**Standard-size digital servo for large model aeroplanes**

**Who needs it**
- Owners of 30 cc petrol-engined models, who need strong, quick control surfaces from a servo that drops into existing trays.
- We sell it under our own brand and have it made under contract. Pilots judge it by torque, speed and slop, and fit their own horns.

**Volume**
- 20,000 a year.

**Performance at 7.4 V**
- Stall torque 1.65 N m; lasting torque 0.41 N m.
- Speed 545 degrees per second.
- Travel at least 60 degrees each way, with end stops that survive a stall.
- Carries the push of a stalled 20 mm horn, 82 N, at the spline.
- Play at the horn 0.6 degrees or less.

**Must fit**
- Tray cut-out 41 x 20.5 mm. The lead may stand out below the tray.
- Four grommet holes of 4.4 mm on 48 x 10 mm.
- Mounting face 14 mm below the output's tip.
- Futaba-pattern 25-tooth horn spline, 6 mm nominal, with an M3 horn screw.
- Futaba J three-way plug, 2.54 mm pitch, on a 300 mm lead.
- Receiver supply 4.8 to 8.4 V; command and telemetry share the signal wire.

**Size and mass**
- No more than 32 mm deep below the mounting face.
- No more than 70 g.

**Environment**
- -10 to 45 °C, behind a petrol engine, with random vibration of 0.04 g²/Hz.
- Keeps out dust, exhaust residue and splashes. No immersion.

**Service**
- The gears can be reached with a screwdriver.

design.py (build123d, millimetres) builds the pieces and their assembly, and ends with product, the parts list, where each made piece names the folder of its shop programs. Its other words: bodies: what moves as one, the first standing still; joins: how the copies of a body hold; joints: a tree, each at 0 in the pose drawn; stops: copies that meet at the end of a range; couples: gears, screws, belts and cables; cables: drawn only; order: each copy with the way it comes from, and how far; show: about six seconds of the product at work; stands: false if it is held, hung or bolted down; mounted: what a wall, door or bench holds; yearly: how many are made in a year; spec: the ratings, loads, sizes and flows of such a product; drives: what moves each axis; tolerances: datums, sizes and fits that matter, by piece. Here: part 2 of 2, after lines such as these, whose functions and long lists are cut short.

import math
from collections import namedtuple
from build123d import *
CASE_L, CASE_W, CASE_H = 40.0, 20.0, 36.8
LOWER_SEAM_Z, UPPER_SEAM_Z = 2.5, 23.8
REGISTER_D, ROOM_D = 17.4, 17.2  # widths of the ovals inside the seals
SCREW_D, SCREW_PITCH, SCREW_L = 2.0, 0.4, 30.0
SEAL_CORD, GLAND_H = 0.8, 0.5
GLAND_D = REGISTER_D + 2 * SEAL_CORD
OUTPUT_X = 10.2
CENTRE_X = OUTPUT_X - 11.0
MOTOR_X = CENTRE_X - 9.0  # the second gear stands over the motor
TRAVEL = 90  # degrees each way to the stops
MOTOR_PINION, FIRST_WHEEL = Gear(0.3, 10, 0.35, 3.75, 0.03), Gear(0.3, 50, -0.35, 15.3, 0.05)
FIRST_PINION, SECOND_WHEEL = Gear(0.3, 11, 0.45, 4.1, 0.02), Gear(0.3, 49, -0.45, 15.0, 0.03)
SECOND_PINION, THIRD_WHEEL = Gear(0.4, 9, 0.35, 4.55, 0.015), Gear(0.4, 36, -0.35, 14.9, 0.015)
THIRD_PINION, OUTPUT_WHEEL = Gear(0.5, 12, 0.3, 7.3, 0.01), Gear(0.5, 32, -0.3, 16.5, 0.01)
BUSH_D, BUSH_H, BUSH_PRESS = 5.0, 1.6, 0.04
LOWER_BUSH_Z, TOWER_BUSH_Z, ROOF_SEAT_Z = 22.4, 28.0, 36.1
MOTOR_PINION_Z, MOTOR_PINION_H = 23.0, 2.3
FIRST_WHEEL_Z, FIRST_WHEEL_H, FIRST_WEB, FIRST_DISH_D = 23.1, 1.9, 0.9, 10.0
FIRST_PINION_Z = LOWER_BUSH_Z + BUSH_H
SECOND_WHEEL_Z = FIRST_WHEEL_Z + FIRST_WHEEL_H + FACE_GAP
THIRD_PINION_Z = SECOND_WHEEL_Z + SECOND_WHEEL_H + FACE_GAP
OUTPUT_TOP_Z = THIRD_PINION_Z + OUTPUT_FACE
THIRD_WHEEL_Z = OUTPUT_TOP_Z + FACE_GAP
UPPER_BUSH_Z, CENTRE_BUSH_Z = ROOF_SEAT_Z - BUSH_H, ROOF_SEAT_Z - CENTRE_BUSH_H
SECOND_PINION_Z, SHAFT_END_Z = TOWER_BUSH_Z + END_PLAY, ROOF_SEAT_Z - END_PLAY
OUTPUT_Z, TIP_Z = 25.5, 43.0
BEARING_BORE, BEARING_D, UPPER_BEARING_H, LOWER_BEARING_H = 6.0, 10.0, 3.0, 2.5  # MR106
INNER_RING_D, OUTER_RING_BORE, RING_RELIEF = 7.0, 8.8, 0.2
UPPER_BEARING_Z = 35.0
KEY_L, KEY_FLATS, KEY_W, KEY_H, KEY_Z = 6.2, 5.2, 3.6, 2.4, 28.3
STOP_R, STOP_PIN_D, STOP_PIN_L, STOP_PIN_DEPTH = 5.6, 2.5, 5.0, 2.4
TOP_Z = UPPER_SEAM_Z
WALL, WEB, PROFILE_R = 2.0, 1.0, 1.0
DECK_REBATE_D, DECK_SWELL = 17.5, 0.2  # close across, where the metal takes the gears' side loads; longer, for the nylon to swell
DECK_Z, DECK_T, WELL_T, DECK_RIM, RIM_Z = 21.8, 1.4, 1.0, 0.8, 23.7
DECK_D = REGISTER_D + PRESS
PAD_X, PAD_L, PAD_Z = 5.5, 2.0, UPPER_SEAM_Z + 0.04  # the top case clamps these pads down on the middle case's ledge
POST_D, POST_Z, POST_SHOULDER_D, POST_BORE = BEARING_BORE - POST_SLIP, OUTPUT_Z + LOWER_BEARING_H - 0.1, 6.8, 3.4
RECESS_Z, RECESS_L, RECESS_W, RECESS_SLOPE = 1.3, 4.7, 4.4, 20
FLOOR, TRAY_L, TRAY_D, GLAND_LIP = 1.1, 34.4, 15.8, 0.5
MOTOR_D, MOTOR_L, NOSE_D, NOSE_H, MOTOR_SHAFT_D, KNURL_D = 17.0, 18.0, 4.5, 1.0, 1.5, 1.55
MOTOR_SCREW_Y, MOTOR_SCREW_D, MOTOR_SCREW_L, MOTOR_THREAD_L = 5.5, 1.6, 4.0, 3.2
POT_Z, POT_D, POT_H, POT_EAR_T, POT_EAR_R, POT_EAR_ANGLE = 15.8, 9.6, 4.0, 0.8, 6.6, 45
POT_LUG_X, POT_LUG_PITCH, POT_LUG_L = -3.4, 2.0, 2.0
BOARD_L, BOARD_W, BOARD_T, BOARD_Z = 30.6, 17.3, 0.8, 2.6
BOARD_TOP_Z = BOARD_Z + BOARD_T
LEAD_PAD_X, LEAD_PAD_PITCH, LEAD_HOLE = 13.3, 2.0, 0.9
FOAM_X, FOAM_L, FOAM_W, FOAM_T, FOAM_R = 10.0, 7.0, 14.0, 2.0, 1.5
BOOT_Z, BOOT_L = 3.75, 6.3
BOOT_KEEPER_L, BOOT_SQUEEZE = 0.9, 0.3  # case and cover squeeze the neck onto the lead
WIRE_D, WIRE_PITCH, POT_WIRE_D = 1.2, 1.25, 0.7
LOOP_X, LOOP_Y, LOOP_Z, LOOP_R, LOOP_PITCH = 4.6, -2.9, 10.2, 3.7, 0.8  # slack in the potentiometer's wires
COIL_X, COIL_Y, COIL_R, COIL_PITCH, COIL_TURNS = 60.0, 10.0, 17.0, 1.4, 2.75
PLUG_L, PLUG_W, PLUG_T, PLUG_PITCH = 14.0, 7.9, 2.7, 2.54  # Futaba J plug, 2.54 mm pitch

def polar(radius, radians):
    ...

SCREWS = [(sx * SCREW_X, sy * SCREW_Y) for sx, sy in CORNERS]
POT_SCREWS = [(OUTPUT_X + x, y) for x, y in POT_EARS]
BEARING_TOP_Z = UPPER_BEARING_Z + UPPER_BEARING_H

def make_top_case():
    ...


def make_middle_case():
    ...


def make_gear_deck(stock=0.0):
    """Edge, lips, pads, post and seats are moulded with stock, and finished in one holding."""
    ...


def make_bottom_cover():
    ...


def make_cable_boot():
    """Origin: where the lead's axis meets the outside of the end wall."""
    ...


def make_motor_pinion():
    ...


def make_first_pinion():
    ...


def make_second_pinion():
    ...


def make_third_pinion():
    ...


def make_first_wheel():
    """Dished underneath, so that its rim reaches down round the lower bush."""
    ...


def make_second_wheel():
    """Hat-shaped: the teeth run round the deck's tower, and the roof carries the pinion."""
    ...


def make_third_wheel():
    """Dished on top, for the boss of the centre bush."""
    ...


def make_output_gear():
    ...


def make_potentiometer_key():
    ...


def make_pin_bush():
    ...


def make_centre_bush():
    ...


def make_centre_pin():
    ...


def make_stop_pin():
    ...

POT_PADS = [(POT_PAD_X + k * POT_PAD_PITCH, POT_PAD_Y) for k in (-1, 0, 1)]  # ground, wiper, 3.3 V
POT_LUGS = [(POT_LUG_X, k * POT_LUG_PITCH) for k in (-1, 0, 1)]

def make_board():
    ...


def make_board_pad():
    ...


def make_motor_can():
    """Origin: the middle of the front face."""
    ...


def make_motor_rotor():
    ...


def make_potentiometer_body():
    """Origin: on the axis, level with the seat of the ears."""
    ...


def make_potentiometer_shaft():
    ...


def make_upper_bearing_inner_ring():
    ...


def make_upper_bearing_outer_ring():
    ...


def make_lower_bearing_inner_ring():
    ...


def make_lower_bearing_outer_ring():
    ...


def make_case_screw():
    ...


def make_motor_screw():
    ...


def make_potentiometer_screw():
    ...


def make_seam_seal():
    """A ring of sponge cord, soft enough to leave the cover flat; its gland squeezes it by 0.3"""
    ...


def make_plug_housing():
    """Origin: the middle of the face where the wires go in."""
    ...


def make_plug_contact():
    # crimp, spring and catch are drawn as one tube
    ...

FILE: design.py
# ---------------------------------------------------------------- wiring


def lead_wire(k):
    """One core of the 300 mm lead, from its pad to its contact: -1 ground, 0 supply, 1 signal."""
    y, wall, upright = k * WIRE_PITCH, CASE_L / 2, WIRE_D / 2 + 0.05 + (k + 1) * WIRE_PITCH
    way = [([LEAD_PAD_X, k * LEAD_PAD_PITCH, BOARD_TOP_Z + WIRE_D / 2], [1, 0, 0]),
           ([wall - WALL - BOOT_KEEPER_L, y, BOOT_Z], [1, 0, 0]),
           ([wall + BOOT_L, y, BOOT_Z], [1, 0, 0]),
           ([wall + 11, -0.3 + 0.85 * y, 2.8 + 0.5 * y], [1, -0.15, -0.28 + 0.03 * k]),
           ([wall + 20, -3.0 + 0.88 * y, 1.2 + 0.45 * y], [1, -0.35, 0])]
    for step in range(round(COIL_TURNS * 8) + 1):
        angle = math.radians(45 * step - 90)
        x, y = polar(COIL_R - COIL_PITCH * step / 8, angle)
        way.append(([COIL_X + x, COIL_Y + y, upright], [-math.sin(angle), math.cos(angle), 0]))
    way.append(([PLUG_X, PLUG_Y + k * PLUG_PITCH, PLUG_T / 2], [1, 0, 0]))
    way.append(([PLUG_X + 2, PLUG_Y + k * PLUG_PITCH, PLUG_T / 2], [1, 0, 0]))
    return [["frame", point, direction] for point, direction in way]


def pot_wire(k):
    """From a lug to its pad, by a loop that lets the board hang outside the case to be soldered."""
    (lug_x, lug_y), r = POT_LUGS[k + 1], LOOP_R + k * LOOP_PITCH
    way = [([OUTPUT_X + lug_x, lug_y, POT_Z - POT_EAR_T - POT_LUG_L], [0, 0, -1]), ([LOOP_X, LOOP_Y + r, LOOP_Z], [-1, 0, 0]),
           ([LOOP_X - r, LOOP_Y, LOOP_Z], [0, -1, 0]), ([LOOP_X, LOOP_Y - r, LOOP_Z], [1, 0, 0]), ([*POT_PADS[k + 1], BOARD_TOP_Z], [0, 0, -1])]
    return [["frame", point, direction] for point, direction in way]


PLUG_X, PLUG_Y = COIL_X - 4.5, COIL_Y - 5.0
FLIP = (180, 0, 0)
MOTOR_PHASE, THIRD_PHASE = (0, 0, 180 / MOTOR_PINION.teeth), (0, 0, 180 / THIRD_PINION.teeth)  # half a pitch, to stand in mesh

if __name__ == "__main__":
    pin_bush, seal, contact = make_pin_bush(), make_seam_seal(), make_plug_contact()
    case_screw, motor_screw, pot_screw = make_case_screw(), make_motor_screw(), make_potentiometer_screw()
    assembly = Compound(children=[
        Location((0, 0, 0)) * make_middle_case(),  # Middle case-1
        Location((0, 0, 0)) * make_top_case(),  # Top case-1
        Location((0, 0, 0)) * make_bottom_cover(),  # Bottom cover-1
        Location((0, 0, 0)) * make_gear_deck(),  # Gear deck-1
        *[Location((x, y, RECESS_Z), FLIP) * case_screw for x, y in SCREWS],  # Case screw
        Location((0, 0, UPPER_SEAM_Z - GLAND_H / 2)) * seal,  # Seam seal-1
        Location((0, 0, LOWER_SEAM_Z - GLAND_H / 2)) * seal,  # Seam seal-2
        Location((CENTRE_X, 0, LOWER_BUSH_Z)) * pin_bush,  # Pin bush-1
        Location((MOTOR_X, 0, TOWER_BUSH_Z)) * pin_bush,  # Pin bush-2
        Location((MOTOR_X, 0, UPPER_BUSH_Z)) * pin_bush,  # Pin bush-3
        Location((CENTRE_X, 0, CENTRE_BUSH_Z)) * make_centre_bush(),  # Centre bush-1
        Location((CENTRE_X, 0, LOWER_BUSH_Z)) * make_centre_pin(),  # Centre pin-1
        Location((MOTOR_X, 0, DECK_Z)) * make_motor_can(),  # Motor can-1
        Location((MOTOR_X, 0, DECK_Z)) * make_motor_rotor(),  # Motor rotor-1
        *[Location((MOTOR_X, side * MOTOR_SCREW_Y, DECK_Z + DECK_T)) * motor_screw for side in (1, -1)],  # Motor screw, thread lock
        Location((MOTOR_X, 0, MOTOR_PINION_Z), MOTOR_PHASE) * make_motor_pinion(),  # Motor pinion-1
        Location((CENTRE_X, 0, FIRST_WHEEL_Z)) * make_first_wheel(),  # First wheel-1
        Location((CENTRE_X, 0, FIRST_PINION_Z)) * make_first_pinion(),  # First pinion-1
        Location((MOTOR_X, 0, SECOND_WHEEL_Z)) * make_second_wheel(),  # Second wheel-1
        Location((MOTOR_X, 0, SECOND_PINION_Z)) * make_second_pinion(),  # Second pinion-1
        Location((CENTRE_X, 0, THIRD_WHEEL_Z), THIRD_PHASE) * make_third_wheel(),  # Third wheel-1
        Location((CENTRE_X, 0, THIRD_PINION_Z), THIRD_PHASE) * make_third_pinion(),  # Third pinion-1
        Location((OUTPUT_X, 0, OUTPUT_Z)) * make_output_gear(),  # Output gear-1
        Location((OUTPUT_X + STOP_R, 0, OUTPUT_TOP_Z - STOP_PIN_DEPTH)) * make_stop_pin(),  # Stop pin-1
        Location((OUTPUT_X, 0, OUTPUT_Z)) * make_lower_bearing_inner_ring(),  # Lower bearing inner ring-1
        Location((OUTPUT_X, 0, OUTPUT_Z)) * make_lower_bearing_outer_ring(),  # Lower bearing outer ring-1
        Location((OUTPUT_X, 0, UPPER_BEARING_Z)) * make_upper_bearing_inner_ring(),  # Upper bearing inner ring-1
        Location((OUTPUT_X, 0, UPPER_BEARING_Z)) * make_upper_bearing_outer_ring(),  # Upper bearing outer ring-1
        Location((OUTPUT_X, 0, KEY_Z)) * make_potentiometer_key(),  # Potentiometer key-1
        Location((OUTPUT_X, 0, POT_Z)) * make_potentiometer_body(),  # Potentiometer body-1
        Location((OUTPUT_X, 0, POT_Z)) * make_potentiometer_shaft(),  # Potentiometer shaft-1
        *[Location((x, y, POT_Z - POT_EAR_T), FLIP) * pot_screw for x, y in POT_SCREWS],  # Potentiometer screw
        Location((0, 0, BOARD_Z)) * make_board(),  # Board-1
        Location((FOAM_X, 0, FLOOR)) * make_board_pad(),  # Board pad-1
        Location((CASE_L / 2, 0, BOOT_Z)) * make_cable_boot(),  # Cable boot-1
        Location((PLUG_X, PLUG_Y, PLUG_T / 2)) * make_plug_housing(),  # Plug housing-1
        *[Location((PLUG_X + 1, PLUG_Y + k * PLUG_PITCH, PLUG_T / 2)) * contact for k in (-1, 0, 1)],  # Plug contact
    ])

MOTOR = "coreless DC motor 17 x 18, 7.4 V, 23500 rpm, stall 10.5 mN m at 3.5 A, knurled shaft 1.5, with suppression capacitors"
POT = "servo potentiometer 10 mm, 5k linear, 220 deg, flatted shaft 3"
UPPER_BEARING, LOWER_BEARING = "ball bearing MR106-2RS, sealed, 6 x 10 x 3", "ball bearing MR106, 6 x 10 x 2.5"
PLUG = "servo plug, Futaba J, 3 pin, 2.54 mm pitch, keyed, on a 300 mm lead"
ABOVE, BELOW = [0, 0, 1], [0, 0, -1]


def put(copies, way, travel):
    return {"put": copies, "from": way, "travel": travel}


def hinge(name, x, **more):
    return {"name": name, "type": "hinge", "on": "frame", "moves": name, "at": [x, 0, OUTPUT_TOP_Z], "axis": ABOVE, **more}


def mesh(follows, drive, pinion_gear, wheel_gear, between):
    return {"follows": follows, "drive": drive, "ratio": -wheel_gear.teeth / pinion_gear.teeth, "between": between}


product = {
    "name": "Standard digital RC servo",
    "yearly": 20000,
    "pieces": {
        "Top case": {"folder": "top_case", "material": "PA6-GF30", "finish": "#161617 plastic"},
        "Middle case": {"folder": "middle_case", "material": "aluminium 6063-T6", "finish": "black anodised"},
        "Bottom cover": {"folder": "bottom_cover", "material": "PA6-GF30", "finish": "#161617 plastic"},
        "Gear deck": {"folder": "gear_deck", "material": "PA6-GF30", "finish": "#161617 plastic"},
        "Cable boot": {"folder": "cable_boot", "material": "TPE", "finish": "black rubber"},
        "Output gear": {"folder": "output_gear", "material": "aluminium 7075-T6", "finish": "#6e6f72 anodised"},
        "Third wheel": {"folder": "third_wheel", "material": "case-hardening steel 16MnCr5", "finish": "steel"},
        "Second pinion": {"folder": "second_pinion", "material": "case-hardening steel 16MnCr5", "finish": "steel"},
        # 42CrMo4 bar comes quenched and tempered, about 30 HRC. It is cut as sold, so reamed bores keep their size and thin rims stay tough.
        "Third pinion": {"folder": "third_pinion", "material": "alloy steel 42CrMo4", "finish": "steel"},
        "Second wheel": {"folder": "second_wheel", "material": "alloy steel 42CrMo4", "finish": "steel"},
        "First pinion": {"folder": "first_pinion", "material": "alloy steel 42CrMo4", "finish": "steel"},
        "Motor pinion": {"folder": "motor_pinion", "material": "alloy steel 42CrMo4", "finish": "steel"},
        "First wheel": {"folder": "first_wheel", "material": "acetal (POM)", "finish": "white plastic"},
        "Centre pin": {"folder": "centre_pin", "material": "bearing steel 100Cr6", "finish": "ground steel"},
        "Pin bush": {"folder": "pin_bush", "material": "brass C360", "finish": "brass"},
        "Centre bush": {"folder": "centre_bush", "material": "brass C360", "finish": "brass"},
        "Potentiometer key": {"folder": "potentiometer_key", "material": "PA6", "finish": "white plastic"},
        "Board": {"folder": "board", "material": "FR4", "finish": "green"},
        "Board pad": {"folder": "board_pad", "material": "foam", "finish": "dark grey foam"},
        "Stop pin": {"bought": "hardened dowel pin 2.5 m6 x 5, steel", "material": "hardened steel, 60 HRC", "finish": "ground steel", "grams": 0.19},
        "Motor can": {"bought": MOTOR, "material": "steel, nickel plated", "finish": "nickel", "grams": 20.2,
                      "threads": [{"male": False, "d": MOTOR_SCREW_D, "pitch": 0.35, "from": [0, y, 0], "to": [0, y, -MOTOR_THREAD_L]} for y in (MOTOR_SCREW_Y, -MOTOR_SCREW_Y)]},
        # Only the rotor's shaft is drawn; the winding's mass is counted with the can
        "Motor rotor": {"bought": MOTOR, "material": "stainless steel", "finish": "steel", "grams": 0.3},
        "Potentiometer body": {"bought": POT, "material": "plastic", "finish": "#24402f plastic", "grams": 0.9},
        "Potentiometer shaft": {"bought": POT, "material": "brass", "finish": "brass", "grams": 0.6},
        "Upper bearing inner ring": {"bought": UPPER_BEARING, "material": "bearing steel", "finish": "ground steel", "grams": 0.25},
        "Upper bearing outer ring": {"bought": UPPER_BEARING, "material": "bearing steel", "finish": "ground steel", "grams": 0.45},
        "Lower bearing inner ring": {"bought": LOWER_BEARING, "material": "bearing steel", "finish": "ground steel", "grams": 0.2},
        "Lower bearing outer ring": {"bought": LOWER_BEARING, "material": "bearing steel", "finish": "ground steel", "grams": 0.35},
        "Case screw": {"bought": "thread-forming pan head screw M2 x 30, head 3.5, cross recess", "material": "steel", "finish": "blackened steel", "grams": 0.65,
                       "threads": [{"male": True, "d": SCREW_D, "pitch": -SCREW_PITCH, "from": [0, 0, 0], "to": [0, 0, -SCREW_L]}]},
        "Motor screw, thread lock": {"bought": "ISO7045 M1.6x4"},
        "Potentiometer screw": {"bought": "TAPPING 1.7x5"},
        "Seam seal": {"bought": "sponge cord ring 30 x 0.8, closed-cell NBR foam", "material": "foam, closed-cell NBR", "finish": "black foam", "grams": 0.03},
        "Plug housing": {"bought": PLUG, "material": "PA6", "finish": "black plastic", "grams": 0.25},
        "Plug contact": {"bought": PLUG, "material": "phosphor bronze", "finish": "gold", "grams": 0.07},
    },
    "bodies": {
        "frame": ["Middle case-1"],
        "output": ["Output gear-1", "Stop pin-1", "Potentiometer key-1", "Potentiometer shaft-1", "Lower bearing outer ring-1", "Upper bearing inner ring-1"],
        "third gear": ["Third wheel-1", "Third pinion-1"],
        "second gear": ["Second wheel-1", "Second pinion-1"],
        "first gear": ["First wheel-1", "First pinion-1"],
        "rotor": ["Motor rotor-1", "Motor pinion-1"],
    },
    # Bushes, pins, key and bearing rings are also shut in between shoulders, so none hangs on its press fit alone.
    "joins": [
        ["Pin bush-1", "Gear deck-1", "press"], ["Pin bush-2", "Gear deck-1", "press"], ["Pin bush-3", "Top case-1", "press"],
        ["Centre bush-1", "Top case-1", "press"], ["Motor pinion-1", "Motor rotor-1", "press"],
        ["First pinion-1", "First wheel-1", "press"], ["Second pinion-1", "Second wheel-1", "press"], ["Third pinion-1", "Third wheel-1", "press"],
        ["Stop pin-1", "Output gear-1", "press"], ["Potentiometer key-1", "Output gear-1", "press"],
        ["Lower bearing outer ring-1", "Output gear-1", "press"], ["Upper bearing outer ring-1", "Top case-1", "press"],
        ["Motor can-1", "Board-1", "solder"],
    ],
    # The range is from stop to stop; the controller usually commands 60 degrees each way.
    "joints": [hinge("output", OUTPUT_X, range=[-TRAVEL, TRAVEL]), hinge("third gear", CENTRE_X), hinge("second gear", MOTOR_X),
               hinge("first gear", CENTRE_X), hinge("rotor", MOTOR_X)],
    "stops": [{"joint": "output", "at": at, "between": ["Stop pin-1", "Top case-1"]} for at in (-TRAVEL, TRAVEL)],
    "couples": [
        mesh("third gear", "output", THIRD_PINION, OUTPUT_WHEEL, ["Third pinion-1", "Output gear-1"]),
        mesh("second gear", "third gear", SECOND_PINION, THIRD_WHEEL, ["Second pinion-1", "Third wheel-1"]),
        mesh("first gear", "second gear", FIRST_PINION, SECOND_WHEEL, ["First pinion-1", "Second wheel-1"]),
        mesh("rotor", "first gear", MOTOR_PINION, FIRST_WHEEL, ["Motor pinion-1", "First wheel-1"]),
    ],
    "drives": [{"joint": "output", "by": ["Motor can-1", "Motor rotor-1"], "rated": 0.41, "peak": 1.65, "speed": 545, "brake": False}],
    # Rail VBAT: from the receiver by the red and black cores, 4.8 to 8.4 V (7.4 V rated), 3.4 A at stall; feeds the bridge and the regulator.
    # Rail 3V3: regulator U2, 10 mA; feeds the controller U1 and the potentiometer.
    # Motor: bridge Q1 to Q4, by its two tags in M1. Potentiometer: U1's analogue input, by three wires to RV1.
    # Command and telemetry: the white core, to U1's serial and timer pin. There is no brake or stop button: cutting VBAT frees the output.
    # Position loop, dead time and the cut-back of a held stall to 0.85 A are U1's program, which is still to be written
    "cables": [
        *[{"d": WIRE_D, "finish": f"{colour} plastic", "through": lead_wire(k)} for k, colour in ((-1, "black"), (0, "#e0262a"), (1, "white"))],
        *[{"d": POT_WIRE_D, "finish": f"{colour} plastic", "through": pot_wire(k)} for k, colour in ((-1, "black"), (0, "white"), (1, "#e0262a"))],
    ],
    # Teeth and pins are greased as they go in, and the potentiometer stands at neutral when the output goes on. The wires are soldered
    # with the board outside the case, the lead sealed into its boot, so board, boot and plug really go in as one
    "order": [
        {"group": "first gear", "steps": [{"put": ["First pinion-1"]}, put(["First wheel-1"], BELOW, 4)]},
        {"group": "second gear", "steps": [{"put": ["Second wheel-1"]}, put(["Second pinion-1"], ABOVE, 6)]},
        {"group": "third gear", "steps": [{"put": ["Third pinion-1"]}, put(["Third wheel-1"], ABOVE, 4)]},
        {"group": "output", "steps": [{"put": ["Output gear-1"]}, put(["Stop pin-1"], ABOVE, 15), put(["Potentiometer key-1"], BELOW, 7),
                                      put(["Lower bearing outer ring-1", "Lower bearing inner ring-1"], BELOW, 5)]},
        {"group": "motor", "steps": [{"put": ["Motor can-1", "Motor rotor-1"]}, put(["Motor pinion-1"], ABOVE, 4)]},
        {"group": "deck", "steps": [
            {"put": ["Gear deck-1"]}, put(["Pin bush-1", "Pin bush-2"], ABOVE, 10),
            {"put": ["@first gear"], "path": [[0, 0, FIRST_WHEEL_H - FIRST_WEB], [0, 20, 0]]}, put(["Centre pin-1"], ABOVE, 15),
            put(["@motor"], BELOW, 12), put(["Motor screw, thread lock-1", "Motor screw, thread lock-2"], ABOVE, 18),
            put(["Potentiometer body-1", "Potentiometer shaft-1"], BELOW, 18), put(["Potentiometer screw-1", "Potentiometer screw-2"], BELOW, 8)]},
        {"group": "top", "steps": [{"put": ["Top case-1"]}, put(["Centre bush-1", "Pin bush-3"], BELOW, 14),
                                   put(["Upper bearing outer ring-1", "Upper bearing inner ring-1"], BELOW, 16)]},
        {"group": "cover", "steps": [{"put": ["Bottom cover-1"]}, put(["Seam seal-2", "Board pad-1"], ABOVE, 4)]},
        {"put": ["Middle case-1"]},
        put(["@deck"], ABOVE, 25),
        put(["Seam seal-1"], ABOVE, 14),
        put(["Board-1"], BELOW, 5),
        put(["Cable boot-1"], BELOW, 6),
        put(["Plug housing-1", "Plug contact-1", "Plug contact-2", "Plug contact-3"], ABOVE, 5),
        put(["@second gear"], ABOVE, 12),
        put(["@output"], ABOVE, 12),
        put(["@third gear"], ABOVE, 18),
        put(["@top"], ABOVE, 22),
        put(["@cover"], BELOW, 5),
        put(["Case screw-1", "Case screw-2", "Case screw-3", "Case screw-4"], BELOW, 33),
    ],
    "show": [{"move": {"output": 60}, "seconds": 1.2}, {"move": {"output": -60}, "seconds": 1.8},
             {"move": {"output": 85}, "seconds": 1.6}, {"move": {"output": 0}, "seconds": 1.4}],
    # Deck and top case are each finished in one holding. Their seats lie within 0.02, and the tightest mesh may close by 0.03.
    "tolerances": {
        "Gear deck": {
            "datums": [[CENTRE_X, 5, DECK_Z], [CENTRE_X, 0, LOWER_BUSH_Z + 0.6], [OUTPUT_X + POST_D / 2, 0, OUTPUT_Z + 1]],
            "features": [{"at": [OUTPUT_X + POST_D / 2, 0, OUTPUT_Z + 1], "size": "js7", "position": 0.04},
                         {"at": [MOTOR_X, 0, TOWER_BUSH_Z + 0.6], "position": 0.04}, {"at": [MOTOR_X - NOSE_D / 2, 0, DECK_Z + 0.7], "size": "H7", "position": 0.04},
                         *[{"at": [side * (OUTPUT_X + DECK_D / 2), 0, UPPER_SEAM_Z + 0.6], "size": "js8", "position": 0.04} for side in (1, -1)],
                         {"at": [PAD_X, (DECK_D - DECK_RIM) / 2, PAD_Z], "place": 0.02}, {"at": [CENTRE_X + 1.7, 0, LOWER_BUSH_Z], "place": 0.03},
                         {"at": [MOTOR_X - (NOSE_D + BUSH_D) / 4, 0, TOWER_BUSH_Z], "place": 0.03},
                         {"at": [OUTPUT_X + (POST_D + POST_SHOULDER_D) / 4, 0, OUTPUT_Z], "place": 0.03}]},
        "Top case": {
            "datums": [[0, CASE_W / 2 - WALL / 2, TOP_Z], [CENTRE_X, 0, ROOF_SEAT_Z - 0.6], [OUTPUT_X, 0, UPPER_BEARING_Z + 1.5]],
            "features": [{"at": [OUTPUT_X, 0, UPPER_BEARING_Z + 1.5], "size": "JS7", "position": 0.04}, {"at": [MOTOR_X, 0, ROOF_SEAT_Z - 0.6], "position": 0.04},
                         *[{"at": [side * (OUTPUT_X + REGISTER_D / 2), 0, TOP_Z + 1], "size": "JS8", "position": 0.04} for side in (1, -1)],
                         *[{"at": [x + 1.7, 0, ROOF_SEAT_Z], "place": 0.03} for x in (CENTRE_X, MOTOR_X)],
                         {"at": [OUTPUT_X + (OUTER_RING_BORE + BEARING_D) / 4, 0, BEARING_TOP_Z], "place": 0.03}]},
        "Motor pinion": {"features": [{"at": [0, 0, MOTOR_PINION_H / 2], "size": "H9"}]},  # so that the knurl always bites
        "Middle case": {"general": "ISO 2768-fH", "datums": [[0, (GLAND_D + CASE_W) / 4, UPPER_SEAM_Z]],
                        "features": [{"at": [PAD_X, CASE_W / 2 - WALL + 0.4, DECK_Z], "place": 0.02},
                                     *[{"at": [0, side * DECK_REBATE_D / 2, DECK_Z + 0.7], "place": 0.02} for side in (1, -1)]]},
    },
    "stands": False,
    "mounted": ["Top case-1"],
    # It flies behind a petrol engine; the temperatures and the shaking are estimates. The side load is the stall torque on a 20 mm horn.
    "spec": {"grams": 62, "volts": 7.4, "celsius": [-10, 45], "g2_per_hz": 0.04, "size": [None, None, TIP_Z], "mates": [["Output gear-1", "M3"]],
             "loads": [{"joint": "output", "newton_metres": 1.65}, {"on": "Output gear-1", "newtons": 82, "way": [0, 1, 0], "at": [OUTPUT_X, 0, TIP_Z - 1]}]},
}
